**Hand-over note: painting robot for batch paint shops**

I visited a contract painter who sprays steel cabinets and machine housings by hand in a solvent booth. They can't find sprayers, and the insides come out uneven. They want a six-axis painting robot on its own floor stand, complete with paint regulator, lance and spray gun. Other shops ask for the same, and we plan on 400 a year.

**What it must do**
- Carry 7 kg on the tool face, centred up to 100 mm ahead of it and 100 mm off its axis, plus 3 kg of paint equipment on the arm.
- Reach 1450 mm from shoulder axis to wrist centre. The wrist must also get to 2.1 m above the floor, 800 mm out from the swivel axis.
- Spray inside cabinets 500 mm deep.
- Swivel through 300°, bend the wrist 130° each way with the lance fitted, and twist the tool a full turn each way.
- Move at 150°/s on the three main axes and 300°/s in the wrist.
- Repeat within ±0.5 mm at the wrist.

**Where it works**
- Explosive atmosphere, zone 1, under the IEC 60079 series. It gets wiped down with hydrocarbon solvent.
- Ready to paint within 15 minutes of switching on.
- If a main axis runs away at full speed, the main structure must survive and the repair must be possible on site.

**What it must fit**
- Feet within a 600 mm square of concrete floor; 400 kg at most, complete.
- Control cabinet outside the booth: three-phase 200 V, 1.75 kVA.
- Plant air at 0.35 to 0.65 MPa; paint and spraying air up to 6 bar.
- Tool face to ISO 9409-1-40-4-M6.

**Cost**
Works cost of 16,000 euros a set, without the cabinet.

**Design reasoning**

**What the brief asks of the joints**

The worst static case is the arm stretched level, with the load's centre 224 mm beyond the wrist centre. I estimate 34 kg for the lower arm, 27 for the elbow, 20 for the forearm and 5 for the wrist, drives included.

- Shoulder: (34 × 0.36 + 27 × 0.78 + 20 × 1.23 + 5 × 1.47 + 3 × 1.19 + 7 × 1.67) × 9.81 = 790 N m.
- Elbow: (27 × 0.05 + 20 × 0.5 + 5 × 0.74 + 3 × 0.46 + 7 × 0.95) × 9.81 = 226 N m. The first term is the elbow's own mass, whose centre I put 50 mm ahead of its axis.
- Wrist bend: the load sits √(200² + 100²) = 224 mm from the wrist centre, and the wrist's own 5 kg about 20 mm, so (7 × 0.224 + 5 × 0.02) × 9.81 = 16.4 N m.
- Forearm roll: the same with the wrist bent square, plus the paint equipment 0.29 m to the side, 16.4 + 3 × 9.81 × 0.29 = 25 N m.
- Tool twist: 7 × 9.81 × 0.1 = 6.9 N m.

**Getting the reach**

1. **Two equal links of 725 mm.** Links of 850 and 600 reach as far, but folded to 28° between them the wrist stays 426 mm from the shoulder. Equal links bring it to 351 mm, which matters for work close to the stand.

2. **A 460 mm stand.** At 800 mm out, a 1450 mm arm rises √(1450² − 800²) = 1209 mm, so the shoulder must be at least 891 mm up. The base and head put it at 500 mm; the stand makes that 960. Standing the base on the floor fails, and a taller head would cost iron where 75 × 4 tube does the work.

3. **Anchored feet.** The shoulder's peak of 2450 N m exceeds what weight holds down: 349 × 9.81 × 0.25 = 856 N m. One M16 anchor a foot takes the rest, (2450 − 856) / (2 × 0.4) = 2 kN each on the lifted side, before sideways inertia is added. A runaway into the shoulder's stop, 50 kN at 0.168 m, asks (8400 − 856) / (2 × 0.4) = 9.4 kN each. The swivel's stop, 38 kN at most at 0.18 m, pushes each anchor sideways with 38 × 0.18 / (4 × 0.21) = 8.1 kN. The installation sheet therefore asks for anchors permitted for 12 kN in pull and 20 kN sideways.

**Keeping vapour away from six motors**

4. **One pressurised room through the whole arm.** Flameproof motors would need six heavy cases and twelve certified lead entries, some of them out at the wrist. Instead, ordinary servos sit under gasketed covers. Air enters at the forearm and flows back through the links to an exhaust valve in the base. The links hold 80 L; five volumes at 40 L/min take 10 minutes. Then the air holds 3 kPa above the booth, and a relief valve opens at 8 kPa.

5. **Cables on the joint axes.** An outside harness would need sealing at each link and would swing in overspray. Hollow reducers let it pass with twist only. The ways are 44 mm at swivel and shoulder, 30 at the elbow and 21 at the roll axis, for bundles of up to 30, 21 and 15 mm. This puts the motors of these four axes beside them, each driving a hollow gear by a pinion.

**Torque and speed, axis by axis**

6. **Cycloidal reducers on the main axes.** ±0.5 mm at 1450 mm is 1.2 arc minutes. Ordinary planetary gears with 3 arc minutes of play would move the wrist 1.3 mm. The three wrist axes get small strain-wave units.

| Axis | Motor | Ratio | Rated / peak, N m | Motor speed needed |
|---|---|---|---|---|
| Swivel | 1.5 kW | 126 | 771 / 2313 | 3780 rpm at 180°/s |
| Shoulder | 2 kW | 126 | 980 / 2450 | 3780 rpm at 180°/s |
| Elbow | 750 W | 125 | 255 / 662 | 3760 rpm at 180°/s |
| Roll | 200 W | 71 | 33 / 98 | 4250 rpm at 360°/s |
| Bend | 150 W | 62.5 | 22 / 56 | 4170 rpm at 400°/s |
| Twist | 150 W | 62.5 | 16 / 34 | 5210 rpm at 500°/s |

   The 1.5 kW motor would fall short of the shoulder's 790 N m, so that axis gets 2 kW. A spring balancer would allow less, but adds an outside mechanism to keep clean. Swivel and shoulder share one reducer, pinion and tube, which serves the cost aim.

7. **Wrist motors in the forearm.** Placed at the elbow, they would need nested shafts through the 21 mm roll bore. Two 0.8 kg motors 0.54 m out cost the elbow 1.6 × 9.81 × 0.54 = 8.5 N m. Each drives a 24 to 30 tooth belt. One turns the bend reducer. The other turns a cross shaft and mitre gears to the twist reducer behind the tool face. Both sides share motor, plate, pulleys, belt and cover.

**Letting the lance fold back**

8. **A wedge-shaped fork root.** The 720 mm lance starts 25 mm ahead of the tool face, and its hoses join it at 180 mm. The wrist bends 150° each way, so the lance comes back along the forearm. The root keeps 26 mm from the lance's axis, against the holder's 21 mm radius. Further along, where the hoses make the lance 39 mm in radius, all that is fitted on the forearm keeps 42 mm or more from that axis. The regulator's bar and the trigger valve lie beside the lance's path.

**Surviving a runaway**

9. **One small piece yields at each main stop.** Rigid stops would put the energy into the castings. I estimate 470 J at swivel, 460 at shoulder and 85 at elbow.
   - Swivel: a 24 mm steel stem yields at 24³ / 6 × 750 = 1.73 kN m. Bent through 16° it takes 1730 × 0.28 = 480 J.
   - Shoulder: a soft aluminium sleeve shortens by 12 mm at 28 to 50 kN, about 470 J.
   - Elbow: a 15 mm pin neck yields at 422 N m and takes 88 J in 12°.

   That leaves only 2 to 4% over estimated energies, so these must be worked out again from weighed links, and stem, sleeve and neck resized if they fall short. For repair on site, the post lifts out once the head's back is turned to it and its screw is loosened, the sleeve unscrews, and the elbow's pin has an M8 thread to draw it by; changing all three is still to be tried on a complete robot.

   Urethane cushions meet slow overruns first. A drive that still pushes adds 2313 × 19 / 180 = 244 J over the swivel stop's 19 mm of travel at 180 mm radius, too much for the stem. A monitor apart from the motion control must cut the motors' power ahead of these stops; at what angles has to be worked out with the brakes' delay, as a stretched arm that falls unbraked gains 790 × 0.175 = 138 J in 10°.

**Materials and processes at 400 a year**

10. **Sand castings for the links.** Their closed, gas-tight hollows need cores, which rules out simple dies, and this volume wouldn't repay die-casting tools. Welded boxes would need long tight seams. The links beyond the shoulder are A356, as iron would overload shoulder and elbow. The base is cast iron and the head ductile iron, where mass sits low.

11. **FKM gaskets, 2 mm squeezed to 1.6.** They resist the cleaning solvent. Machined joints get liquid gasket, and screws a sealing thread lock.

**Making**
- Sand cast and machined: base, head, lower arm, elbow and roll housings, forearm, wrist housing, domes, forearm covers.
- Laser cut: stand plates, lids, caps, tray, motor plates, labels. The socket bridge is also bent.
- Sawn and welded: stand tubes. The top is faced and reamed after welding.
- Turned: shafts, tubes, pulleys, stop pins, caps, tool flange. Pinions and roll gear are hobbed and case-hardened.
- Die cut: gaskets.
- Bought: servos with brakes and absolute encoders, reducers, mitre gears, bearings, seals, belts, valves, connectors, regulator and gun.

**Assembly and service**
1. Bolt the base to the swivel reducer in the head from below, close the bottom, and set both on the stand.
2. Add shoulder drive, motors, lower arm, elbow and forearm. A driver reaches the forearm's screws through plugged holes in the fork root.
3. Build the wrist in the fork, then tension the belts with the slotted motor plates.
4. Draw each motor lead down to the base, contacts first, and latch it into the connectors.
5. Fit entry plate, cabinet cables and air tubes, then close the covers.
6. Fit lance, gun and hoses, with both collars of the sleeve between the saddle and the first tie. Zero the joints with a gauge in their reamed holes.

Grease plugs are reached with the covers on.

**Check against the brief**

| Target | Verdict |
|---|---|
| 7 kg at the stated offset, 3 kg on the arm | Met on estimated masses: shoulder 790 of 980 N m, elbow 226 of 255, roll 25 of 33, bend 16.4 of 22, twist 6.9 of 16 |
| 1450 mm reach | Met, 2 × 725 |
| 2.1 m up at 800 mm out | Met, 896 mm out |
| 500 mm deep cabinets | Depth met, 627 mm from the first hose tie to the air cap. A gun that sprays straight ahead would miss the side walls, so its head is angled by 45° and the twist axis turns it to each wall. In the middle of a cabinet 400 mm wide the air cap stands 200 − 32 = 168 mm from the wall, and the jet meets it 168 mm further in, after 168 / sin 45° = 238 mm. The coat is to be tested, also on the back wall, which this head doesn't face squarely |
| Swivel, bend, twist | Bend and twist met, ±150° and ±400°, the hoses at the extremes to be tested; swivel 340°, met only if the power cut takes no more than (340 − 300) / 2 = 20° at each end, 0.11 s at 180°/s, which is to be checked |
| 150 and 300°/s | Met: 180, and 360 or more; short moves only, continuous duty to be tested |
| ±0.5 mm | To be tested |
| Zone 1 | To be tested and certified |
| Solvent wiping | To be tested on paint and seals |
| Ready in 15 minutes | Met by calculation, 10 minutes |
| Runaway | Not met with the drive still pushing, 714 J against 480 at the swivel; to be tested with the power cut, after the castings' stress at 38 kN, 50 kN and, for the elbow, 30 kN has been worked out |
| 600 mm square | Met, 500 mm |
| 400 kg | Met at 349 kg; about 375 if the castings come out heavy, so the first are to be weighed |
| 200 V, 1.75 kVA | Exceeded for moments: lifting the stretched arm at 150°/s takes 790 × 2.62 / 0.85 = 2435 W. The cabinet needs an energy store sized for such peaks, and the mean draw tested on a painting cycle |
| Plant air, paint and spraying air | Met for regulator and trigger valve, rated at 6 bar, and for the purge, which needs 0.25 MPa; the gun's rating to be confirmed |
| Tool face | Met: four M6 and a 6 H7 dowel hole on a 40 mm circle, 50 h8 spigot, 25 H7 bore |
| Cost | Not costed; served by shared drives, like wrist sides and sand casting. Castings and bought parts have to be priced against the 16,000 euros before release |

Trade-offs I accept: with no connectors at the joints, a new motor lead must be drawn all the way to the base. The elbow has only about a ninth of its rated torque in hand. The lance's hoses have about 0.1 m of spare length at the wrist, so their routing must be kept. Fitted short, they could tear and spray paint in the booth, so their sleeve has two collars, 0.84 m apart, which can't pass the saddle on the forearm or the first tie on the lance. Bend and twist ask 0.77 m at most. This point stays open until both axes have run to their ends with the hoses under pressure; if they pull tight, the free length must grow.

The model that follows still lacks the power cut. Its release waits for it.

design.py (build123d, millimetres) builds the pieces and their assembly, and ends with product, the parts list, where each made piece names the folder of its shop programs. Its other words: bodies: what moves as one, the first standing still; joins: how the copies of a body hold; joints: a tree, each at 0 in the pose drawn; couples: gears, screws, belts and cables; cables: drawn only; order: each copy with the way it comes from, and how far; show: about six seconds of the product at work; stands: false if it is held, hung or bolted down; mounted: what a wall, door or bench holds; yearly: how many are made in a year; spec: the ratings, loads, sizes and flows of such a product; drives: what moves each axis; tools: tool points with their payload. Part 1 of 5:

FILE: design.py
"""Six-axis painting robot, 7 kg and 1450 mm, on its welded stand, with paint regulator, lance and gun."""

import functools
import math
from typing import NamedTuple

from build123d import *


# ---------------------------------------------------------------- axes
STAND_H = 460
SHOULDER_Z = 500  # above the base face
ARM_L = 725
FOREARM_L = 725
FLANGE_X = 100  # wrist centre to tool face
BEND_POSE = 9
STOCK = 3  # machining stock on castings
DRAFT = 1.5
GASKET_SHEET, GASKET = 2, 1.6  # under every cover: free, and squeezed by a fifth
FIT, TIGHT = 0.04, 0.02  # pilots are so much under their seats, and stop pins and bushes so much a side over theirs
RING_PLAY = 0.02  # a seat is so much over an outer ring that slides in, with retaining compound
PIN_TIGHT = 0.023  # a diamond pin's shank, ground to ISO 286 r6, is so much over its H7 hole
DIAMOND_LAND = 0.25  # the width of each of a diamond pin's two lands, as a share of its diameter
# Machined joints without a gasket (reducer flanges, motor faces, roll housing, wrist caps) are closed with liquid gasket,
# and every screw and plug goes in with a thread lock that seals, so the through holes keep grease and purge air in
PITCH = {3: 0.5, 4: 0.7, 5: 0.8, 6: 1, 8: 1.25, 10: 1.5, 12: 1.75, 16: 2}
CLEAR = {3: 3.4, 4: 4.5, 5: 5.5, 6: 6.6, 8: 9, 10: 11, 12: 13.5, 16: 18}
HEAD = {3: 5.5, 4: 7, 5: 8.5, 6: 10, 8: 13, 10: 16, 12: 18}
SINK = {4: 8, 5: 10, 6: 11, 8: 15, 10: 18, 12: 20}
WASHER = {5: (5.3, 10, 1), 6: (6.4, 12, 1.6), 10: (10.5, 20, 2), 12: (13, 24, 2.5), 16: (17, 30, 3)}  # ISO 7089: bore, outside, thickness
SEAL_LEAD = {16: 1, 25: 1.25, 35: 1.5, 50: 1.75}  # a shaft enters its lip seal by a 30 degree taper of this depth, after DIN 3760
CENTRE = ((0, 0),)
X, Y, Z, BACK, FRONT, DOWN = (1, 0, 0), (0, 1, 0), (0, 0, 1), (-1, 0, 0), (0, -1, 0), (0, 0, -1)


class Thread(NamedTuple):
    name: str
    d: float
    pitch: float


ENTRY_M12, ENTRY_M25 = Thread("M12 x 1.5", 12, 1.5), Thread("M25 x 1.5", 25, 1.5)  # cable entries after EN 60423
G_EIGHTH, G_QUARTER = Thread("G1/8", 9.728, 0.907), Thread("G1/4", 13.157, 1.337)  # air ports after ISO 228-1


def coarse(d):
    return Thread(f"M{d}", d, PITCH[d])


def ring(d, count, first=0.0, about=(0, 0)):
    """Evenly spaced points on a circle."""
    turns = [math.radians(first + 360 * k / count) for k in range(count)]
    return [(about[0] + d / 2 * math.cos(t), about[1] + d / 2 * math.sin(t)) for t in turns]


def polar(r, *angles):
    return [(r * math.cos(math.radians(a)), r * math.sin(math.radians(a))) for a in angles]


def oblong(x0, x1, y0, y1, r):
    """A rectangle with round corners. An outline is a list of circles (x, y, r), anticlockwise, joined by tangents; r < 0 is hollow."""
    return [(x1 - r, y0 + r, r), (x1 - r, y1 - r, r), (x0 + r, y1 - r, r), (x0 + r, y0 + r, r)]


def disc(d, x=0, y=0):
    return [(x, y, d / 2)]


# ---------------------------------------------------------------- drives
class Plug(NamedTuple):
    """A round plug; an angled one has its tail so far over the socket's mouth."""
    nose: float
    body: float
    length: float
    rise: float = 0


# M23 power plugs on S, L and U; M12 after IEC 61076-2-111 (power) and -101 (encoders) on the rest
M23_ANGLED, M12_ANGLED, M12_STRAIGHT = Plug(21, 27, 62, 22), Plug(12, 17, 38, 14), Plug(12, 17, 45)
SIGNAL_ANGLED, SIGNAL_STRAIGHT, SOCKET_H = Plug(10, 15, 32, 12), Plug(10, 15, 42), 8


class Motor(NamedTuple):
    """An AC servo motor: its face is z = 0, its shaft points to +z, its sockets to -y."""
    square: float
    spigot: float
    lip: float
    circle: float
    screw: int
    flange: float
    stator: float  # stator, brake and encoder end this far behind the face
    brake: float
    encoder: float
    cap: float
    shaft: float
    shoulder: float
    tip: float
    power: Plug = M23_ANGLED
    signal: Plug = SIGNAL_ANGLED
    tapped: bool = False  # its flange has threads, not holes


class Pinion(NamedTuple):
    module: float
    teeth: int
    length: float
    face: float
    hub: float
    bore: float
    key: float
    key_depth: float
    screw: int
    washer: tuple  # ISO 7094: bore, outside, thickness


class Gearing(NamedTuple):
    """A hollow reducer and its seat: z = 0 is the face under the case's flange, the output looks to +z, the motor lies at +x."""
    motor: Motor
    pinion: Pinion
    teeth: int
    ratio: float
    body: float
    pilot: float
    flange: tuple  # diameter, thickness
    bolts: tuple  # circle, count, thread, length
    case_end: float
    output: tuple  # diameter, face
    output_bolts: tuple
    chamber: float
    wall: float  # the motor's face lies this far behind
    bearing: tuple  # bore, outside, width
    seal: tuple
    tube_bore: float
    dowel: tuple  # clocks the link on the output: diameter, length
    drain: float = 0  # degrees from +x to the grease way through the carrier

    @property
    def offset(self):
        return self.pinion.module * (self.pinion.teeth + self.teeth) / 2


MAIN_MOTOR = Motor(130, 110, 6, 145, 8, 12, 105, 158, 198, 84, 22, 10, 33)
SHOULDER_MOTOR = MAIN_MOTOR._replace(stator=123, brake=176, encoder=216)
ELBOW_MOTOR = Motor(80, 70, 3, 90, 6, 8, 85, 122, 148, 62, 14, 6, 27)
ROLL_MOTOR = Motor(60, 50, 3, 70, 5, 6, 55, 92, 116, 50, 14, 6, 27, M12_ANGLED)
WRIST_MOTOR = Motor(40, 30, 2.5, 46, 4, 6, 70, 102, 124, 36, 8, 5.5, 26, M12_STRAIGHT, SIGNAL_STRAIGHT, True)
MAIN_PINION = Pinion(1.5, 28, 35, 16, 36, 22, 6, 2.8, 8, (9, 28, 3))
SMALL_PINION = Pinion(1, 28, 29, 12, 24, 14, 5, 2.3, 5, (5.5, 18, 2))
MAIN = Gearing(MAIN_MOTOR, MAIN_PINION, 96, 36.75, 240, 6, (280, 20), (260, 16, 10, 40), 64, (190, 74), (150, 12, 12, 45), 30, 52, (60, 78, 10), (50, 65, 7), 44, (10, 24), 150)
UPPER = Gearing(ELBOW_MOTOR, SMALL_PINION, 96, 36.57, 164, 5, (204, 16), (184, 12, 8, 30), 52, (124, 60), (96, 8, 10, 35), 23, 41, (45, 58, 7), (35, 47, 7), 30, (8, 20), 90)
# A 30:1 strain-wave unit gives 31:1 when its circular spline is the output.
ROLL = Gearing(ROLL_MOTOR, SMALL_PINION, 64, 31, 128, 5, (150, 12), (139, 12, 5, 25), 32, (100, 38), (78, 8, 6, 40), 23, 41, None, (25, 35, 7), 21, (6, 16))
TUBE_COLLAR = (6, 3)  # over the tube, thick
SEAL_LEDGE, BUSH_WALL, BUSH_L = 2, 1, 10  # the wall behind a lip seal; the plastic bush in each mouth of a cable way
GREASE_PLUG, GREASE_WAY = 10, 6  # each gear room has an inlet and an outlet, both plugged from outside
GREASE_DEPTH, GREASE_RIB = 12, 12  # in the lower arm the way lies so far behind the hub's face, in a rib that reaches so far round it and past its end
ZERO_D, ZERO_DEPTH = 6, 8  # each joint has a reamed hole in both its links; a two-pin gauge enters them when the axis is at zero
BACKLASH = 0.06  # of the module, on each gear
ROLL_GEAR_Z, ROLL_GEAR_FACE, ROLL_GEAR_BORE = -17, 10, 30
ROLL_GEAR_SCREWS = ring(42, 4, 45)
CLAMP_OUT, CLAMP_SCREWS, HARNESS_D, ARM_HARNESS_D, WRIST_HARNESS_D = 35, ring(44, 2), 30, 21, 15


# ---------------------------------------------------------------- end stops
class StopPin(NamedTuple):
    """A pin of tempered 42CrMo4 (yield 750 MPa, 1000 at most) in a casting: z = 0 is the mouth of its seat. Shank"""
    shank: float
    depth: float
    neck: float
    out: float
    sleeve: float = 0  # urethane, bonded on
    stem: float = 0  # between shank and neck: its diameter and length
    rise: float = 0
    sunk: float = 0  # neck and sleeve begin so far down in the seat, which gives the neck its lever


# Urethane cushions a slow overrun, and nothing yields under a drive's peak torque. At 180 degrees a second, stretched and with 7 kg, arm and rotor bring
# 470 J to the stop of S, 460 J to that of L and 85 J to that of U. One small piece of each stop takes this by yielding, and is then replaced:
#   S: the post's stem bends by 16 degrees at 1.73 kN m, which is 19 mm of travel under 29 kN (38 at most).
#   L: a soft aluminium sleeve behind the buffer is upset by 12 mm, from 28 to 50 kN; the pin bears 91.
#   U: the pin's neck bends by 12 degrees under 22 kN (30 at most).
S_PIN, L_PIN, U_PIN = StopPin(32, 80, 20, 24, 36, 24, 59), StopPin(30, 70, 24, 26), StopPin(30, 70, 15, 26, 28, sunk=14)
PULLER = (8, 12)  # the thread in the end of a pressed pin, by which it is drawn
BUFFER_D, BUFFER_H, BUFFER_STUD = 25, 20, (8, 12)  # the pin of L meets these end-on
CRUSH_D, CRUSH_L, CRUSH_STUD = 20, 36, 20  # between each buffer and the lug

# ---------------------------------------------------------------- stand
STAND_W, TUBE, TUBE_WALL, TUBE_R = 500, 75, 4, 8
TOP_SHEET, TOP_T, FOOT_T, FOOT_W, ANCHOR_D, VENT_D = 20, 18, 16, 125, 18, 6  # the top is faced after welding
LEG_L, RAIL_L, LOW_RAIL_Z = STAND_H - TOP_T - FOOT_T, STAND_W - 2 * TUBE, 30

# ---------------------------------------------------------------- base: origin on axis S in the base face
BOLTS = [(x, y) for x in (-160, 160) for y in (-150, 150)]  # four M16 on 320 x 300
BASE_DOWELS, BASE_DOWEL = [(130, -125), (-130, 125)], (12, 28)
FOOT_R, FOOT_H, EARTH_AT = 26, 26, (-114, -146)
BODY_H, COLLAR_D, COLLAR_H, BASE_WALL = 152, 314, 176, 12
BODY_PLAN = [(-72, -146, 16), (95, -146, 16), (0, 0, 164), (95, 146, 16), (-72, 146, 16), (-112, 146, -22), (-230, 104, 20), (-230, -104, 20), (-112, -146, -22)]
BASE_FLOOR, BOTTOM_SEAT, BOTTOM_T = 22, 8, 3  # a sunk cover closes the underside
BOX_BACK, BOX_Y, BOX_H, BOX_WALL, BOX_FLOOR = -368, 142, 200, 10, 14
BOX_PLAN = [(-212, -97, 45), (-212, 97, 45), (BOX_BACK + 24, BOX_Y - 24, 24), (BOX_BACK + 24, 24 - BOX_Y, 24)]
LID = [(-226, -99, 21), (-204, -77, 21), (-204, 77, 21), (-226, 99, 21), (-312, 99, 21), (-328, 83, 21), (-328, -83, 21), (-312, -99, 21)]
LID_Z, LID_T, LID_LAND = 203, 4, 19
LID_SCREWS = [(x, y) for x in (-306, -238) for y in (-110, 110)] + [(x, y) for x in (-339, -193) for y in (-42, 42)]
DATA_PLATE, EX_PLATE, LABEL_T = oblong(-322, -218, -30, 96, 3), oblong(-316, -271, -84, -38, 3), 0.5
ENTRY_SIDE = Plane((BOX_BACK - 1, 0, 102), x_dir=(0, -1, 0), z_dir=(-1, 0, 0))
ENTRY, ENTRY_WINDOW, ENTRY_T = oblong(-108, 108, -80, 80, 12), oblong(-86, 86, -58, 58, 14), 6
ENTRY_SCREWS = [(x, y) for x in (-97, 0, 97) for y in (-69, 69)] + [(-97, 0), (97, 0)]
GLANDS, PILOT_INLET, AIR_INLET, UNDER_ENTRY = [(45, 15), (-5, 15)], (-55, 15), (-55, -30), (-338, 0)
SWITCH_GLAND, RELIEF_AT, BREATHER_AT, PORT_L = (-5, -30), (45, -30), (-55, 44), 9  # PORT_L: the thread on each fitting
FEED_D, AIR_D = 8, 4  # the purge unit's feed is 8 x 1, every other purge tube 4 x 0.75
EXHAUST_SIDE = Plane((-308, -BOX_Y - 1, 100), x_dir=(1, 0, 0), z_dir=(0, -1, 0))
EXHAUST, EXHAUST_T, EXHAUST_SCREWS, EXHAUST_PORT = [(0, -43, 17), (0, 43, 17)], 8, [(0, -42), (0, 42)], G_QUARTER
BOX_LAND = 17  # wall behind entry plate and exhaust cover, so that their screw holes are blind
EXHAUST_ROOM, EXHAUST_SLOT, EXHAUST_BEVEL = [(0, -22, 10), (0, 22, 10)], [(0, -24, 3), (0, 24, 3)], 1.5
SIDE = Plane((14, -156, 76), x_dir=(1, 0, 0), z_dir=(0, -1, 0))
SIDE_COVER, SIDE_WINDOW, SIDE_T = oblong(-81, 81, -64, 64, 10), oblong(-62, 62, -44, 44, 14), 4
SIDE_SCREWS = [(x, y) for x in (-41, 41) for y in (-54, 54)] + [(-72, 0), (72, 0)]
POST_X, POST_Z, WELL_D, DECK = 180, 155, 256, 22
PIER_R, PIER_ROOM, POST_SCREW_Z = 44, 58, 112  # the pier carries the stop post, and is hollow up to PIER_ROOM; the screw meets the shank where it bears least
PIER = [(POST_X, 0, PIER_R), (136, 44, 30), (136, -44, 30)]  # runs down to the base face so that the pattern draws
TOE, TOE_H = oblong(110, POST_X + PIER_R - 1, -72, 72, 24), 16  # the jaws grip it while the back is machined
TRAY, TRAY_Z, TRAY_T = oblong(-325, -208, -95, 95, 20), 22, 4
TRAY_SCREWS = [(x, y) for x in (-304, -232) for y in (-86, 86)]
# The base connectors are two crimp inserts after EN 175301-801, size 16B for power and 10B for the encoders and their battery, on a bridge under the lid.
# Their contacts stand 50 apart. Each: its place along the bridge, and how far its screws lie apart
INSERTS = {True: (-45, 77.5), False: (55, 57)}
INSERT_W, INSERT_ROWS, INSERT_FLANGE, INSERT_H, INSERT_NOSE, HOOD_H = 34, 27, 4, 18, 12, 36  # an insert stands INSERT_H over and under the bridge's top
BRIDGE_AT, BRIDGE_W, BRIDGE_L, BRIDGE_H, BRIDGE_FOOT, BRIDGE_T, BRIDGE_R = (-263, 0), 46, 190, 82, 29, 3, 3
BRIDGE_SCREWS = [(x, y) for x in (-9, 9) for y in (-73, 73)]
BOARD_AT, BATTERY_AT, SWITCH_AT, REDUCER_AT, TRAY_CLAMP_AT = (-300, 34), (-306, -38), (-223, -50), (-223, 50), (-240, 0)  # units on the tray
BATTERY_SCREWS, UNIT_SCREWS = [(0, -32), (0, 32)], [(0, -21), (0, 21)]
# The reducer's push-in ports: mouth, the way it looks, tube
REDUCER_PORTS = {"feed": ((0, 16, 22), Y, FEED_D), "pilot": ((0, 16, 54), Y, AIR_D), "pilot on": ((0, -16, 54), FRONT, AIR_D), "out": ((-16, 0, 16), BACK, AIR_D), "reference": ((0, 0, 86), Z, AIR_D)}
BOARD_W, BOARD_L, BOARD_T, BOARD_LIFT = 48, 60, 1.6, 8
BOARD_INPUT, BOARD_OUTPUT, PIN_PITCH = (-9, -14), (0, 20), 2.5
BOARD_HOLES = [(x, y) for x in (-19, 19) for y in (-25, 25)]

# ---------------------------------------------------------------- turning head and shoulder dome: the base's coordinates
NECK_Z, NECK_D, SHROUD_D, SHROUD_Y = 217, 296, 304, 160
S_SEAT = Plane((0, 0, NECK_Z), x_dir=(-1, -1, 0), z_dir=(0, 0, -1))
L_SEAT = Plane((0, 98, SHOULDER_Z), x_dir=(1, 0, 0), z_dir=(0, 1, 0))
RIM_SLOPE = 48
SHOULDER_SIDE = Plane((0, -222, 345), x_dir=(1, 0, 0), z_dir=(0, -math.sin(math.radians(RIM_SLOPE)), math.cos(math.radians(RIM_SLOPE))))
SHOULDER_RIM = [(0, 208, 220), (86, 103, 104), (83, 300, 112), (0, -285, 700), (-88, 300, 112), (-92, 142, 108)]
RIM_W, RIM_T, DOME_FLANGE, DOME_SEAT, DOME_BLEND, DOME_WALL = 24, 23, 12, 7, 5, 6
HEAD_PLAN = [(0, 208, 220), (86, 103, 104), (85, 417, 110), (0, -670, 1200), (-90, 417, 110), (-92, 142, 108)]
BOWL_PLAN = [(0, -40, 148), (42, -58, 116), (0, 0, 160), (-44, -54, 118)]
SQUIRCLE, ROUND = oblong(-50, 50, -50, 50, 36), disc(100)
# height, left, right, front, back, how far the section has gone from the bowl's plan to the head's
HEAD_ROWS = [(241, -132, 132, -138, 118, 0), (246, -156, 154, -166, 124, 0), (260, -176, 172, -194, 128, 0), (288, -186, 181, -214, 130, 0.1), (335, -192, 187, -226, 132, 0.4), (400, -197, 190, -222, 133, 0.9),
             (550, -197, 192, -200, 133, 1), (588, -193, 188, -150, 131, 1), (619, -175, 170, -100, 127, 1), (641, -139, 135, -55, 120, 1), (653, -96, 93, -20, 110, 1), (657, -50, 50, 10, 96, 1)]
# the core
HEAD_ROOM = [(260, -158, 154, -176, 112, 0), (270, -170, 166, -192, 118, 0), (292, -176, 171, -205, 120, 0.1), (337, -182, 177, -216, 122, 0.4), (400, -187, 180, -212, 123, 0.9),
             (550, -187, 182, -190, 123, 1), (586, -183, 178, -140, 121, 1), (613, -167, 162, -95, 117, 1), (633, -133, 129, -55, 110, 1), (643, -90, 88, -20, 100, 1)]
# height above the rim, left, right, lower, upper, how far the section has gone from the rim's shape to a full one
SHOULDER_ROWS = [(0, -178, 173, 9, 394, 0), (14, -177, 172, 15, 388, 0.03), (32, -175, 171, 32, 373, 0.15), (56, -171, 170, 57, 350, 0.4), (85, -162, 168, 90, 319, 0.7),
                 (112, -146, 162, 122, 287, 0.9), (130, -124, 145, 150, 261, 1), (140, -97, 120, 176, 236, 1), (144, -62, 88, 197, 215, 1)]
PLATE_SIDE = Plane((44, -224, 314), x_dir=(1, 0, 0), z_dir=(0, -1, 0))
PLATE, PLATE_T, PLATE_SCREWS = oblong(-44, 44, -14, 14, 8), 2, [(-35, 0), (35, 0)]
HEAD_CLAMP = Plane((0, L_SEAT.origin.Y - MAIN.wall - STOCK, 400), x_dir=Z, z_dir=FRONT)
L_STOP, L_STOP_R, L_LUG = 105, 176, (230, 300)  # degrees from +x toward +z
BUFFER_R, BUFFER_Y = 168, 146  # a buffer points at where the pin is while its sleeve is upset
S_LUG, S_LUG_TOP = [(-POST_X - 4, 0, 7), (64 - POST_X, 0, 22)], 262  # its flanks are steep, so that the bending post stays on them
NECK_BOSS, NECK_BOSS_D = Plane((-143, -54, 231), x_dir=Z, z_dir=BACK), 22  # round the grease outlet of S
CROWN, EYEBOLTS = Plane((0, 80, HEAD_ROWS[-1][0])), ring(100, 2)  # the grease outlet of L, and two M12 threads for lifting eyes of 340 kg each
CROWN_LAND, CROWN_LAND_T = oblong(-70, 70, -20, 40, 5), 30  # solid under the crown, so that these threads are blind to the purged room

# ---------------------------------------------------------------- lower arm: origin on axis L, outlines in x and z
ARM_OUTLINE = [(0, 0, 146), (577, 436, -520), (0, ARM_L, 115), (746, 300, 900)]
ARM_FACE, ARM_MID, ARM_BACK, ARM_WALL, ARM_SCOOP = 167, 218, 280, 8, 181
ARM_LEVELS = [(ARM_FACE, 21), (170, 12), (179, 5), (196, 1.5), (ARM_MID, 0), (242, 3), (262, 9), (275, 19), (ARM_BACK, 31)]  # y, inset
ARM_BOSSES, BOSS_D, BOSS_Y = [(x, z) for x in (-72, -4) for z in (232, 474)], 28, 157
HATCH_AT, HATCH_Y, HATCH = (-42, 346), 165, (150, 116, 134, 8)  # cover, opening, screw circle, screws
LOWER_CAP, UPPER_CAP, CAP_Y = (232, 192, 213, 12), (168, 128, 149, 8), 283
CAP_T, HATCH_T, U_STOP_R, STOP_BOSS_D, PILLAR_D = 5, 3, 135, 38, 50  # behind each stop's boss a pillar joins the arm's two walls
FEED_RIB = (30, 20)  # inside the back wall, from each pillar to the land of its cap, which is fed through it in the mould: width, thickness with the wall
HOSE_PADS = [(-150, 474), (-160, 232)]
# The harness's clamp and the arm's earth screw lie behind the round cover
ARM_CLAMP, ARM_CLAMP_PAD, ARM_EARTH = Plane((HATCH_AT[0], 258, HATCH_AT[1]), x_dir=Z, z_dir=FRONT), oblong(-36, 36, -42, 16, 10), (0, -28)

# ---------------------------------------------------------------- elbow: origin where axes U and R cross
U_SEAT = Plane((0, 125, 0), x_dir=(-1, 0, 0), z_dir=(0, 1, 0))
R_SEAT = Plane((246, 0, 0), x_dir=(0, 0, 1), z_dir=(1, 0, 0))
U_SHROUD_D, U_SHROUD_Y, ELBOW_WALL, U_LUG = 228, 174, 8, (-19, 26)
ELBOW_TURN = 30
ELBOW_SIDE = Plane((0, -5, 0), x_dir=(math.cos(math.radians(ELBOW_TURN)), -math.sin(math.radians(ELBOW_TURN)), 0),
                   z_dir=(-math.sin(math.radians(ELBOW_TURN)), -math.cos(math.radians(ELBOW_TURN)), 0))
ELBOW_RIM = [(92, 14, 67), (42, 62, 114), (-45, 18, 162), (-98, 4, 125), (-58, 92, 213)]
ELBOW_END, ROLL_END, ROLL_D = R_SEAT.origin.X - ROLL.wall, 265, 184
ELBOW_NOSE = [(0, 0, 92), (0, 58, 72)]
# near edge (x, y), far edge (x, y), bottom, top, how far the section has gone from the rim's shape to the nose's
ELBOW_ROWS = [(138, -79, -188, 108, -119, 178, 0), (153, -84, -140, 133, -118, 178, 0.08), (166, -87, -60, 140, -111, 174, 0.25), (176, -89, 30, 136, -102, 163, 0.5),
              (186, -91, 110, 118, -96, 149, 0.75), (196, -92, 166, 102, -93, 137, 0.92), (ELBOW_END + 2 * STOCK, -93, ELBOW_END + 2 * STOCK, 93, -93, 130, 1)]
ELBOW_DOME_ROWS = [(0, -201, 137, -99, 158, 0), (14, -200, 135, -98, 157, 0.02), (45, -197, 121, -94, 149, 0.2), (80, -188, 88, -83, 130, 0.5), (110, -170, 42, -63, 101, 0.8),
                   (130, -146, -2, -40, 70, 1), (141, -119, -41, -15, 42, 1), (144, -97, -69, 3, 23, 1)]
ROLL_HUMP = [(-STOCK, 1), (14, 0.85), (30, 0.58), (42, 0.27), (52, 0.06), (ROLL_END - ELBOW_END + STOCK, 0)]  # from its back, how much of the motor's hump is left
ROLL_SCREWS = polar(83, 40, 80, 120, 160, 200, 240, 280, 320)
ROLL_DOWELS, ROLL_DOWEL, ROLL_SCREW_SEAT = polar(80, 100, 260), (6, 16), -8
ELBOW_CLAMP = Plane((0, U_SEAT.origin.Y - UPPER.wall - STOCK, 66), x_dir=Z, z_dir=FRONT)  # grips all that comes through axis U
MOTOR_WINDOW = [(-12, 0, 34), (94, -22, 14), (94, 22, 14)]
ELBOW_PAD, ELBOW_PAD_Z = oblong(73, 143, 30, 100, 10), -104  # under the housing

# ---------------------------------------------------------------- forearm: the elbow's coordinates, outlines in x and z
FOREARM_X, FOREARM_Y, FORK_X, FORK_Y, WEB_Y, FOREARM_RIM = ROLL_END + 2, 79, 592, 47, 58, 20
FOREARM_OUTLINE = [(748, -19, 57), (748, 19, 57), (343, 22, 60), (343, -22, 60)]
FOREARM_LEVELS = [(0, -5), (25, -4.2), (50, -2.6), (68, -1), (FOREARM_Y + STOCK, 0.3)]  # y, inset
FOREARM_NECK, FOREARM_ROOM, FOREARM_DECK = [(ROLL_END + 26, 91), (385, 77)], 298, 311
BEND_RANGE, LANCE_ROOM, FORK_WALL = 150, 26, 11  # the fork's root is a wedge, so far from the lance's axis at the ends of B's range
ROOT_PAD = 2  # under the earth lug there
ACCESS_PLUG = 12  # holes in that root let a straight driver reach the screws on the roll reducer
FOREARM_CLAMP, SLEEVE_CLAMP_AT = Plane((400, FORK_Y, 0), x_dir=X, z_dir=FRONT), (378, -24)  # for the harness inside and the hoses on top
COVER_LEVELS = [(7, 0.3), (11, 1.4), (14.5, 4.5), (17, 10), (18.8, 18), (20, 28), (20.7, 39), (21, 50)]  # height, inset
COVER_ROOM, COVER_SEAT = 16, 9  # room for the belt
COVER_SCREWS = [(x, s * z) for s in (-1, 1) for x, z in ((318, 65), (412, 71), (508, 70), (604, 68.5), (698, 66.5), (777, 56), (293, 13))] + [(795, 0)]
# With its hoses the lance is 39 in radius, and T turns them to every side. All that is fitted on the forearm keeps 42 or more from its axis at both ends
# of B's range: the bar and the trigger valve lie beside its path, and the pads, the clamp and the saddle behind it
BAR_X, BAR_Z, BAR_W, BAR_T, BAR_ENDS, PAD_END = 462, 94, 50, 25, (-336, -44), 474
BAR_SCREWS, REGULATOR_Y = [(x, y) for x in (-16, 0) for y in (-68, -53)], -292
REGULATOR_SCREWS, REGULATOR_FOOT = [(0, -36), (0, 36)], 13
SADDLE_AT, SADDLE_T = (424, 28), 1.5  # holds the lance's hoses where they cross the forearm
BELLY_X, BELLY_Z, TRIGGER_X, TRIGGER_Y, TRIGGER_SCREWS = (366, 484), 88, 425, -62, [(0, -50), (0, 50)]

# ---------------------------------------------------------------- wrist: origin at the wrist centre
class Hub(NamedTuple):
    """A pulley or gear on a key after DIN 6885, held against a shoulder by a screw and washer in the shaft's end."""
    teeth: int
    bore: float
    length: float
    key: float
    key_depth: float
    screw: int
    washer: tuple  # bore, outside, thickness


BELT_L, BELT_PITCH, BELT_W, BELT_Y, BELT_BACK = 500, 5, 9, 73.5, 1.6  # HTD 500-5M-9
DRIVER, DRIVEN, BEVEL = Hub(24, 8, 21, 3, 1.4, 3, (3.2, 12, 1)), Hub(30, 12, 18, 4, 1.8, 4, (4.3, 16, 1.5)), Hub(20, 8, 17.5, 2, 1, 3, (3.2, 12, 1))
PULLEY_FACE, PULLEY_FLANGE, GROOVE_W, GROOVE_DEPTH = 11.5, 1.5, 3.2, 2.2  # plain round grooves
BELT_RUN = (BELT_L - BELT_PITCH * (DRIVER.teeth + DRIVEN.teeth) / 2) / 2
BELT_SPAN = BELT_RUN - (BELT_PITCH * (DRIVEN.teeth - DRIVER.teeth) / math.pi) ** 2 / (8 * BELT_RUN)  # taut
MOTOR_Z, WRIST_RATIO = 26, 50
MOTOR_X = FOREARM_L - math.sqrt(BELT_SPAN**2 - MOTOR_Z**2)
MOTOR_PLATE, MOTOR_PLATE_T, MOTOR_SLOTS, HOOK_AT = oblong(-56, 44, -23, 23, 6), 4, [(-44, -12), (-44, 12), (33, -7), (33, 7)], (-49, 0)
EAR_BORE, EAR_FLANGE, EAR_FLANGE_T, EAR_SCREWS = 80, 104, 9, ring(93, 8, 22.5)
DRUM_D, DRUM_Y, NOSE_D, NOSE_X, DRUM_BORE = 98, 44, 88, 58, 54
B_OUTPUT, B_FACE, B_DECK, B_SCREWS = 56, 38, 28, ring(40, 6, 30)
B_DOWEL, B_DOWEL_AT = (4, 12), polar(20, 180)
T_PILOT, T_FLANGE, T_FLANGE_T, T_FACE, NOSE_SCREWS = 56, 82, 8, 84, ring(73, 8, 22.5)
TRUNNION_D, TRUNNION_FLANGE, TRUNNION_SEAT, TRUNNION_IN, TRUNNION_END, TRUNNION_SCREWS = 50, 78, 36, 32, 66, ring(66, 6, 30)
SIDE_BEARING, CROSS_BEARING, CROSS_SEAL, NOSE_SEAL = (50, 65, 7), (12, 24, 6), (16, 22, 4), (50, 62, 7)
BEVEL_MODULE, BEVEL_BACK, BEVEL_HUB = 1.5, 30, 24
PULLEY_END, KEY_L, HUB_PROUD = 89.5, 12, 0.5  # a hub stands so far over its shaft's end, so that the screw clamps it
# Tool face: 50 h8 spigot, 25 H7 bore, four M6 and a 6 H7 dowel hole on a 40 circle, after ISO 9409-1-40-4-M6.
TOOL_D, TOOL_BORE, TOOL_SCREWS, TOOL_DOWEL = 50, 25, ring(40, 4), polar(20, 315)
FLANGE_SCREWS = polar(19, 30, 60, 120, 150, 210, 240)
LANCE_D, LANCE_WALL, LANCE_L, LANCE_FOOT, LANCE_SEAT, LANCE_SCREWS = 25, 4, 720, (68, 20, 42, 80), 25, (44, 68)
HOSE_D, GUIDE_D = 32, 40  # the sleeve slides in the ring on the lower arm
LANCE_SLEEVE_D, LANCE_TIES = 26, (180, 395, 610)
LANCE_EARTH = polar(28, 135)

# ---------------------------------------------------------------- where the links stand
BASE = Pos(0, 0, STAND_H)
ARM = BASE * Pos(0, 0, SHOULDER_Z)
ELBOW = ARM * Pos(0, 0, ARM_L)
FORK = ELBOW * Pos(FOREARM_L, 0, 0)
WRIST = FORK * Rot(0, -BEND_POSE, 0)
NEAR = Plane.XZ  # looks to -y; its x and y are x and z
FAR = Plane((0, 0, 0), x_dir=(1, 0, 0), z_dir=(0, 1, 0))  # looks to +y; its x and y are x and -z
AHEAD = Plane((0, 0, 0), x_dir=(0, -1, 0), z_dir=(1, 0, 0))
FLIP = Rot(180, 0, 0)


# ================================================================ outlines and skins
def arcs(circles, inset=0.0):
    """Start, middle and end of each arc of an outline, and its radius."""
    rings = [(x, y, r - inset) for x, y, r in circles]
    ways = [math.atan2(b[1] - a[1], b[0] - a[0]) - math.acos((a[2] - b[2]) / math.dist(a[:2], b[:2])) for a, b in zip(rings, rings[1:] + rings)]
    out = []
    for (x, y, r), start, end in zip(rings, ways[-1:] + ways, ways):
        sweep = (end - start) % math.tau if r > 0 else -((start - end) % math.tau)
        out.append((*((x + r * math.cos(t), y + r * math.sin(t)) for t in (start, start + sweep / 2, start + sweep)), r))
    return out


def outline(circles, inset=0.0, z=0.0, on=Plane.XY):
    if len(circles) == 1:
        x, y, r = circles[0]
        return on * Pos(x, y, z) * Wire.make_circle(r - inset)
    bends = arcs(circles, inset)
    edges = [e for a, b in zip(bends, bends[1:] + bends) for e in (Edge.make_three_point_arc(*a[:3]), Edge.make_line(a[2], b[0]))]
    return on * Pos(0, 0, z) * Wire(edges)


def prism(circles, z0, z1, on=Plane.XY, inset=0.0, draft=0.0):
    """An outline drawn from z0 to z1, narrowing by the draft on its way."""
    if draft:
        lean = abs(z1 - z0) * math.tan(math.radians(draft))
        return Solid.make_loft([outline(circles, inset, z0, on), outline(circles, inset + lean, z1, on)], ruled=True)
    return Solid.extrude(Face(outline(circles, inset, z0, on)), on.z_dir * (z1 - z0))


def cushion(circles, levels, on=Plane.XY):
    """A smooth body through one outline at several heights and insets."""
    return Solid.make_loft([outline(circles, inset, z, on) for z, inset in levels])


def soft_top(z0, z1, edge):
    """Levels of a drafted wall that rounds over into its top."""
    lean = math.tan(math.radians(DRAFT))
    turns = [math.radians(a) for a in (0, 22, 45, 68, 88)]
    return [(z1 - edge + edge * math.sin(t), (z1 - edge - z0) * lean + edge * (1 - math.cos(t)) + edge * math.sin(t) * lean) for t in turns]


def block(circles, z0, z1, edge, on=Plane.XY):
    """A drafted block with its top edge rounded."""
    return prism(circles, z0, z1 - edge, on, draft=DRAFT).fuse(cushion(circles, soft_top(z0, z1, edge), on))


def turned(profile, on=Plane.XY):
    """A body of revolution about z through the points (r, z)."""
    return on * Solid.revolve(Face(Wire.make_polygon([(r, 0, z) for r, z in profile])), 360, Axis.Z)


def rod(d, z0, z1, at=(0, 0), on=Plane.XY):
    return on * Pos(*at, min(z0, z1)) * Solid.make_cylinder(d / 2, abs(z1 - z0))


def sector(r, angles, z0, z1, on):
    a, b = angles
    edges = [Edge.make_three_point_arc(*polar(r, a, (a + b) / 2, b)), Edge.make_line(polar(r, b)[0], (0, 0)), Edge.make_line((0, 0), polar(r, a)[0])]
    return Solid.extrude(on * Pos(0, 0, z0) * Face(Wire(edges)), on.z_dir * (z1 - z0))


@functools.cache
def radii(circles, count=40):
    """How far a convex outline reaches each way from the middle of its box, the box being 2 x 2."""
    wire = outline(list(circles))
    points = [wire.position_at(k / 240) for k in range(240)]
    x0, x1, y0, y1 = min(p.X for p in points), max(p.X for p in points), min(p.Y for p in points), max(p.Y for p in points)
    unit = [((2 * p.X - x0 - x1) / (x1 - x0), (2 * p.Y - y0 - y1) / (y1 - y0)) for p in points]
    sides = [(b[1] - a[1], a[0] - b[0], a[0] * b[1] - a[1] * b[0]) for a, b in zip(unit, unit[1:] + unit)]
    return [min(h / (nx * x + ny * y) for nx, ny, h in sides if nx * x + ny * y > 1e-9) for x, y in ring(2, count)]


def section(first, last, share, u0, u1, v0, v1):
    """Points of a section that fills the box and has gone by share from the first outline's shape to the last's."""
    both = zip(radii(tuple(first)), radii(tuple(last)))
    sizes = [a + (b - a) * share for a, b in both]
    return [((u0 + u1 + (u1 - u0) * r * x) / 2, (v0 + v1 + (v1 - v0) * r * y) / 2) for r, (x, y) in zip(sizes, ring(2, len(sizes)))]


def even(rows, count):
    """Rows at even steps, on curves that pass through the given ones and never overshoot them."""
    steps = [max(abs(v - u) for u, v in zip(a, b)) for a, b in zip(rows, rows[1:])]
    rates = [[(v - u) / h for u, v in zip(a, b)] for a, b, h in zip(rows, rows[1:], steps)]
    slopes = [rates[0], *([2 * p * q / (p + q) if p * q > 0 else 0 for p, q in zip(a, b)] for a, b in zip(rates, rates[1:])), rates[-1]]
    out = []
    for i in range(count):
        s, k = i * sum(steps) / (count - 1), 0
        while k < len(steps) - 1 and s > steps[k]:
            s, k = s - steps[k], k + 1
        t, h = s / steps[k], steps[k]
        out.append([(1 + 2 * t) * (1 - t) ** 2 * a + t * (1 - t) ** 2 * h * p + t * t * (3 - 2 * t) * b + t * t * (t - 1) * h * q
                    for a, b, p, q in zip(rows[k], rows[k + 1], slopes[k], slopes[k + 1])])
    return out


def flow(sections):
    """A smooth body through closed sections of as many points, each drawn in quarters so that the loft can't twist."""
    wires = []
    for section_points in sections:
        points, part = [Vector(p) for p in section_points] * 2, len(section_points) // 4
        way = lambda k: (points[k + 1] - points[k - 1]) / 2
        wires.append(Wire([Edge.make_spline(points[k:k + part + 1], [way(k), way(k + part)], parameters=list(range(part + 1)), scale=False) for k in range(0, 4 * part, part)]))
    return Solid.make_loft(wires)


def girth(circles, count):
    """How far a convex outline reaches on evenly spaced rays from the origin."""
    sides = [(u, v, max(x * u + y * v + r for x, y, r in circles)) for u, v in ring(2, 360)]
    return [min(h / (u * x + v * y) for u, v, h in sides if u * x + v * y > 0.1) for x, y in ring(2, count)]


def skin(rows, first, last, count=14, on=Plane.XY):
    """A smooth body along z through rows (z, u0, u1, v0, v1, share)."""
    return on * flow([[(u, v, z) for u, v in section(first, last, share, *box)] for z, *box, share in even(rows, count)])


def along(circles, inset, count, start):
    """Evenly spaced points round an outline, the first as near to start as it comes."""
    wire = outline(circles, inset)
    first = min(range(400), key=lambda k: (wire.position_at(k / 400) - Vector(*start)).length) / 400
    return [(round(p.X, 1), round(p.Y, 1)) for p in (wire.position_at((first + k / count) % 1) for k in range(count))]


def moved(points, by):
    return [(x + by[0], y + by[1]) for x, y in points]


def over(points):
    """The same points seen from the other side."""
    return [(x, -y) for x, y in points]


def back_of(plane, by=0.0):
    """The plane that looks the other way, so far behind this one."""
    return Plane(plane.origin - plane.z_dir * by, x_dir=plane.x_dir, z_dir=-plane.z_dir)


# ================================================================ machined features
# Each lies on a side: a plane whose z points to the tool. top is where the cut starts, floor where it ends.
class Faced(NamedTuple):
    """A rim of that width, or with none the whole outline, brought down to a plane; the cutter runs out by spare."""
    shape: list
    top: float
    floor: float
    width: float = 0
    spare: float = 15

    def solids(self):
        return [prism(self.shape, self.floor, self.top, inset=-self.spare)]


class Pocket(NamedTuple):
    shape: list
    top: float
    floor: float

    def solids(self):
        return [prism(self.shape, self.floor, self.top)]


class Bore(NamedTuple):
    """A round seat; lead is the chamfer at its mouth, cored the hole that is there already."""
    d: float
    top: float
    floor: float
    at: tuple = CENTRE
    lead: float = 0
    cored: float = 0
    fine: bool = False

    def solids(self):
        r, mouth = self.d / 2, [(self.d / 2, self.top - self.lead)] * bool(self.lead)
        return [Pos(*p) * turned([(0, self.floor), (r, self.floor), *mouth, (r + self.lead, self.top), (0, self.top)]) for p in self.at]


class Spot(NamedTuple):
    """A counterbore or spot face."""
    d: float
    top: float
    floor: float
    at: tuple = CENTRE

    def solids(self):
        return [rod(self.d, self.floor, self.top, p) for p in self.at]


class Drilled(NamedTuple):
    d: float
    top: float
    floor: float
    at: tuple = CENTRE
    reamed: bool = False

    @property
    def point(self):
        return self.d / 2 * math.tan(math.radians(20))

    def solids(self):
        return [Pos(*p) * turned([(0, self.floor - self.point), (self.d / 2, self.floor), (self.d / 2, self.top), (0, self.top)]) for p in self.at]


class Tapped(NamedTuple):
    d: float
    top: float
    floor: float
    at: tuple = CENTRE
    further: float = 0  # the core hole goes on so far, as a passage
    special: Thread = None  # if it isn't the coarse thread of that diameter

    @property
    def thread(self):
        return self.special or coarse(self.d)

    @property
    def pitch(self):
        return self.thread.pitch

    @property
    def core(self):
        return Drilled(round(self.d - self.pitch + 0.001, 1), self.top, self.floor - max(2 * self.pitch, self.further), self.at)

    def solids(self):
        r, core = self.d / 2, self.core
        profile = [(0, core.floor - core.point), (core.d / 2, core.floor), (core.d / 2, self.floor), (r, self.floor), (r, self.top), (0, self.top)]
        return [Pos(*p) * turned(profile) for p in self.at]


class Keyseat(NamedTuple):
    """A slot as wide as its cutter."""
    shape: list
    top: float
    floor: float

    def solids(self):
        return [prism(self.shape, self.floor, self.top)]


def machine(sides):
    """Cuts the features of each side out of the part that is being built."""
    for plane, features in sides.values():
        for feature in features:
            add([plane * s for s in feature.solids()], mode=Mode.SUBTRACT, clean=False)


def sunk(m, top, seat, bottom, at):
    return [Drilled(CLEAR[m], top, bottom - 1, at), Spot(SINK[m], top, seat, at)]


def washered(m, top, seat, bottom, at):
    """Bolt holes, spot-faced for washers, which bring the bolts' load on the casting down to 130 MPa."""
    return [Drilled(CLEAR[m], top, bottom - 1, at), Spot(WASHER[m][1] + 1, top, seat, at)]


def radial(z, turn=0, on=Plane.XY):
    """A side that looks away from an axis: its z is the distance from the axis."""
    return Plane(on.location * Plane((0, 0, z), x_dir=Z, z_dir=(*polar(1, turn)[0], 0)).location)


def seen(side, plane, points):
    """Points of a plane, in the coordinates of a side that is parallel to it."""
    return [tuple(side.to_local_coords(plane.from_local_coords(p)))[:2] for p in points]


def threaded(thread, top, floor, at=CENTRE):
    return Tapped(thread.d, top, floor, at, special=thread)


def grease_port(length):
    """The thread for a plug, and the passage behind it."""
    return Tapped(GREASE_PLUG, 2, -12, further=length - 12)


def zero_hole(side):
    return side, [Drilled(ZERO_D, 1, -ZERO_DEPTH, reamed=True)]


def dowel_hole(dowel, face, at):
    return Drilled(dowel[0], face, face - dowel[1] / 2 - 1, at, True)


def case_bolts(g):
    return ring(g.bolts[0], g.bolts[1], 180 / g.bolts[1])


def output_bolts(g):
    return ring(g.output_bolts[0], g.output_bolts[1], 180 / g.output_bolts[1])


def cap_screws(cap):
    return ring(cap[2], cap[3], 180 / cap[3])


def motor_bolts(motor, about=(0, 0)):
    return ring(motor.circle, 4, 45, about)


def output_dowel(g):
    return polar(g.output_bolts[0] / 2, 0)


def drain_r(g):
    return g.output[0] / 2 - 9


def drain(g):
    return polar(drain_r(g), g.drain)


def ledge_d(g):
    return g.seal[0] + 6


def fixture_holes(g):
    """Four of the case's bolt holes are drilled through, and hold the housing while its inside is machined."""
    thread, at = g.bolts[2], [case_bolts(g)[k] for k in ((2, 9, 10, 13) if g is MAIN else (1, 3, 5, 10))]
    return Drilled(round(thread - PITCH[thread] + 0.001, 1), 0, -g.wall - STOCK - 1, at)

def reducer_seat(g, cored, stock=STOCK):
    """Pilot, gear chamber, bolt ring, the bearing's seat with a relief under its inner ring, and the seal's seat on a ledge, all from the reducer's side."""
    thread, pinion = g.bolts[2], g.pinion.module * (g.pinion.teeth + 3)
    floor, mouth, seats = STOCK + 3 - g.chamber, -g.chamber, []
    if g.bearing:
        (_, outside, width), mouth = g.bearing, -g.chamber - g.bearing[2] - 1
        seats = [Bore(outside + RING_PLAY, -g.chamber, -g.chamber - width, lead=0.5, cored=cored, fine=True), Bore(outside - 4, -g.chamber - width, mouth, cored=cored)]
    return [Bore(g.body - 4, STOCK, floor, cored=g.body - 12 - 2 * STOCK), Bore(g.body - 4, floor, -g.chamber, cored=cored), Bore(g.body, 0, -g.pilot, lead=1, cored=g.body - 4), *seats,
            Bore(g.seal[1], mouth, SEAL_LEDGE - g.wall, lead=0.8, cored=cored, fine=True), Bore(ledge_d(g), SEAL_LEDGE - g.wall, -g.wall - stock - 0.8, cored=cored),
            Bore(pinion, -g.chamber, -g.wall - stock - 0.8, [(g.offset, 0)]), Tapped(thread, 0, g.flange[1] - g.bolts[3] - 2 * PITCH[thread], case_bolts(g))]


def shroud_end(d, reach):
    """Faced, so that the arm's cast face passes it by 7."""
    return Faced(disc(d), reach + 7, reach, 12)


def motor_pad(g):
    """How far from the axis the motor's pad reaches."""
    return round(motor_bolts(g.motor, (g.offset, 0))[0][0]) + 10


def motor_seat(g):
    """Face, spigot bore and threads for the motor, from inside."""
    m, half = g.motor, g.motor.square / 2 + 2
    outer, inner = (oblong(g.offset - half, motor_pad(g) + 1, -half, half, r) for r in (9, m.square / 8 + 3))
    return [Pocket(outer[:2] + inner[2:], STOCK + 1, 0), Bore(m.spigot, 0, -m.lip - 1, [(g.offset, 0)], 1, g.pinion.hub),
            Tapped(m.screw, 0, -2 * m.screw + 1.5, motor_bolts(m, (g.offset, 0)))]


def ridge(z, half):
    """All that lies above a face with draft to both sides of x = 0; it is z high at x = half."""
    rise = math.tan(math.radians(1.1))
    points = [(-600, z + (half - 600) * rise), (0, z + half * rise), (600, z + (half - 600) * rise), (600, 600), (-600, 600)]
    return Solid.extrude(Face(Wire.make_polygon([(x, -700, h) for x, h in points])), (0, 1400, 0))


def roofed(solid, z, half, on, pull):
    """The solid with its end at z drafted to both sides of the parting."""
    return solid - Plane(on.origin, x_dir=pull, z_dir=on.z_dir) * ridge(z, half)


def lug(r, angles, y0, y1, at, pull):
    """A stop lug round an axis along y, drafted on both faces."""
    on = NEAR.shift_origin(at)
    return roofed(roofed(sector(r, angles, 5 - y0, -5 - y1, on), -y0, r, on, pull), y1, r, back_of(on), pull)


def barrel(d, z0, z1, on, pull):
    """A boss or core print that lies in the parting."""
    return roofed(rod(d, z0, z1 + 10, on=on), z1, d / 2, on, pull)


def chamber_core(g, seat, pull, reach, shroud=0.0):
    """The gear chamber as cast, with its print; shroud is the bore round the reducer's flange."""
    r, neck = g.body / 2 - 2 - STOCK, ledge_d(g) / 2 - STOCK
    mouth = [(r, STOCK), (shroud / 2, STOCK), (shroud / 2, reach + 10)] if shroud else [(r, reach + 10)]
    core = turned([(0, -g.wall - 12), (neck, -g.wall - 12), (neck, STOCK - g.chamber), (r, STOCK - g.chamber), *mouth, (0, reach + 10)], seat)
    return roofed(core, reach, r, seat, pull)


# ================================================================ castings
# Each is its outer body less its core, and is then machined side by side.
CARRIER_Z = NECK_Z - MAIN.output[1]
CLAMP_THREADS = Tapped(6, 0, -14, CLAMP_SCREWS)
S_OUTPUT = Plane((0, 0, CARRIER_Z), x_dir=S_SEAT.x_dir, z_dir=(0, 0, 1))
S_DRAIN = seen(Plane.XY, S_SEAT, drain(MAIN))[0]
BASE_PORT = Plane((S_DRAIN[0], 158.5, CARRIER_Z - 12), x_dir=X, z_dir=Y)  # the grease inlet of S
POST_SIDE = Plane((POST_X, 0, POST_SCREW_Z), x_dir=Z, z_dir=X)


@functools.cache
def base_outer():
    with BuildPart() as part:
        add(block(BOX_PLAN, -STOCK, BOX_H, 13))
        add(block(BODY_PLAN, -STOCK, BODY_H, 9))
        add(block(disc(COLLAR_D), BODY_H - 12, COLLAR_H, 4))
        add(prism(LID, BOX_H - 8, LID_Z + STOCK, inset=-1, draft=3))
        for x, y in BOLTS:
            add(block([(x, y, FOOT_R), (x * 0.68, y * 0.68, FOOT_R + 14)], -STOCK, FOOT_H + STOCK, 4))
        add(block([(*EARTH_AT, 17), (EARTH_AT[0], -120, 18)], -STOCK, FOOT_H + STOCK + 2, 3))
        add([block([(x, y - math.copysign(4, y), FOOT_R - 1), (x, y * 0.75, FOOT_R + 4)], -STOCK, FOOT_H - 1, 4) for x, y in BOLTS if x < 0])
        add([block(TOE, -STOCK, TOE_H, 4), block(PIER, -STOCK, POST_Z + 2, 4)])
        add(prism(oblong(BOX_BACK - 6.5, BOX_BACK + 16, -114, 114, 8), -STOCK, 186, draft=1.1))  # pad of the entry plate
        add(prism(oblong(-330, -286, -BOX_Y - 7, -BOX_Y + 14, 8), -STOCK, 164, draft=1.1))  # pad of the exhaust cover
        add(prism(disc(WELL_D + 2), COLLAR_H + 1, CARRIER_Z + 5 + STOCK, draft=2), mode=Mode.SUBTRACT)
    return part.part


@functools.cache
def base_core():
    deck = CARRIER_Z - DECK - STOCK
    with BuildPart() as part:
        add(prism(BOX_PLAN, BOX_FLOOR, BOX_H - 20, inset=BOX_WALL + 1, draft=DRAFT))
        add(prism(BODY_PLAN[:5] + [(0, 0, 136)], BASE_FLOOR, deck, inset=BASE_WALL, draft=DRAFT))
        add(prism(oblong(-220, -90, -70, 70, 10), 24, deck - 12, draft=DRAFT))
        add(prism(PIER, BASE_FLOOR, PIER_ROOM, inset=BASE_WALL + 2, draft=DRAFT))
        add(prism(LID, BOX_H - 24, BOX_H + 40, inset=LID_LAND - 1, draft=DRAFT))
        add(prism(disc(LOWER_CAP[1] + 2), BASE_FLOOR + 4, -40, draft=2))
        add([prism(disc(22, *p), BOX_FLOOR - 1, TRAY_Z + 2, draft=5) for p in TRAY_SCREWS], mode=Mode.SUBTRACT)
        add(prism(oblong(-90, 110, -170, SIDE.origin.Y + 16, 5), 0, deck + 1), mode=Mode.SUBTRACT)  # land of the side cover
        add([prism(oblong(-130, 130, -100, 90, 5), -BOX_LAND, 0, ENTRY_SIDE), prism(oblong(-50, 22, -100, 66, 8), -BOX_LAND, 0, EXHAUST_SIDE)], mode=Mode.SUBTRACT)
    return part.part


BASE_SIDES = {
    "top": (Plane.XY, [Faced(LID, LID_Z + STOCK + 1, LID_Z, LID_LAND + 2, 4), Bore(WELL_D - 8, CARRIER_Z + 5 + STOCK + 1, CARRIER_Z + 5),
                       Bore(MAIN.output[0], CARRIER_Z + 5, CARRIER_Z, lead=1), Bore(MAIN.tube_bore, CARRIER_Z, CARRIER_Z - DECK - STOCK - 1, lead=1),
                       Spot(36, FOOT_H + 8, FOOT_H + 2, moved([EARTH_AT], (0, -2))), Spot(24, TRAY_Z + 4, TRAY_Z, TRAY_SCREWS),
                       Spot(S_PIN.shank + 4, POST_Z + 4, POST_Z, [(POST_X, 0)]), Bore(S_PIN.shank, POST_Z + 2, POST_Z - S_PIN.depth, [(POST_X, 0)], fine=True),
                       dowel_hole(MAIN.dowel, CARRIER_Z, seen(Plane.XY, S_SEAT, output_dowel(MAIN))), Drilled(GREASE_WAY, CARRIER_Z, BASE_PORT.origin.Z, [S_DRAIN]),
                       Tapped(6, LID_Z, LID_Z - 13, LID_SCREWS), Tapped(6, FOOT_H + 2, FOOT_H - 12, [EARTH_AT]),
                       Tapped(5, TRAY_Z, TRAY_Z - 11, TRAY_SCREWS)]),
    "underside": (back_of(Plane.XY), [Faced(oblong(BOX_BACK - 8, POST_X + PIER_R + 3, -180, 180, 20), 8, 0), Bore(LOWER_CAP[0] + 2, 0, -BOTTOM_SEAT, cored=LOWER_CAP[1] - 2),
                                      threaded(ENTRY_M25, 0, -BOX_FLOOR - 4, [UNDER_ENTRY]), Tapped(5, -BOTTOM_SEAT, -BOTTOM_SEAT - 8.5, cap_screws(LOWER_CAP)),
                                      dowel_hole(BASE_DOWEL, 0, over(BASE_DOWELS))]),
    "deck": (back_of(S_OUTPUT), washered(MAIN.output_bolts[2], DECK + STOCK + 1, DECK, 0, output_bolts(MAIN))),
    "back": (ENTRY_SIDE, [Faced(oblong(-116, 116, -104, 88, 10), 9, 0), Pocket(ENTRY_WINDOW, 0, -20), Tapped(6, 0, -11, ENTRY_SCREWS)]),
    "flank": (EXHAUST_SIDE, [Faced(oblong(-24, 24, -102, 66, 10), 8, 0, spare=2), threaded(EXHAUST_PORT, 0, -BOX_LAND - 4), Tapped(5, 0, -10, EXHAUST_SCREWS)]),
    "side": (SIDE, [Pocket(oblong(-83, 83, -66, 66, 12), 8, 0), Pocket(SIDE_WINDOW, 0, -20), Tapped(5, 0, -11, SIDE_SCREWS)]),
    "feet": (Plane.XY, [Spot(36, FOOT_H + 8, FOOT_H, BOLTS)]),
    "bolts": (Plane.XY, [Drilled(CLEAR[16], FOOT_H, -2, BOLTS)]),
    "grease": (BASE_PORT, [grease_port(BASE_PORT.origin.Y - S_DRAIN[1] + 4)]),
    "post": (POST_SIDE, [Tapped(10, PIER_R, S_PIN.shank / 2 - 4)]),
    "zero": zero_hole(radial(COLLAR_H - 12, 90).offset(COLLAR_D / 2 - 0.5)),
}


def make_base():
    with BuildPart() as part:
        add(base_outer())
        add(base_core(), mode=Mode.SUBTRACT)
        machine(BASE_SIDES)
    return part.part


SHOULDER_SCREWS = along(SHOULDER_RIM, RIM_W / 2, 16, (22, 0))
L_AXIS = NEAR.shift_origin((0, 0, SHOULDER_Z))
BUFFER_SEATS = [radial(-BUFFER_Y, angle + turn, L_AXIS).location * Pos(0, math.copysign(BUFFER_R, turn)) for angle, turn in zip(L_LUG, (-90, 90))]


@functools.cache
def head_outer():
    with BuildPart() as part:
        add(skin(HEAD_ROWS, BOWL_PLAN, HEAD_PLAN, 26))
        add(barrel(NECK_D, -60, 2, S_SEAT, X))
        add(barrel(SHROUD_D, -55, SHROUD_Y + 2 - L_SEAT.origin.Y, L_SEAT, X))
        add(prism(SHOULDER_RIM, -RIM_T, 12, SHOULDER_SIDE))
        add(SHOULDER_SIDE * ridge(2, 200), mode=Mode.SUBTRACT)
        add(lug(L_STOP_R + 14, L_LUG, 90, SHROUD_Y - 4, (0, 0, SHOULDER_Z), X))  # stop lugs of axes L and S
        add(roofed(roofed(prism(S_LUG, NECK_Z, S_LUG_TOP + 5), S_LUG_TOP, POST_X, Plane.XY, X), -NECK_Z - 3, POST_X, back_of(Plane.XY), X))
        add(prism(disc(NECK_BOSS_D + 2), -20, 0, NECK_BOSS, draft=3))
        add(roofed(prism(PLATE, -40, 10, PLATE_SIDE, inset=-3), 2 - PLATE_SIDE.origin.Y, 90, NEAR, X))
    return part.part
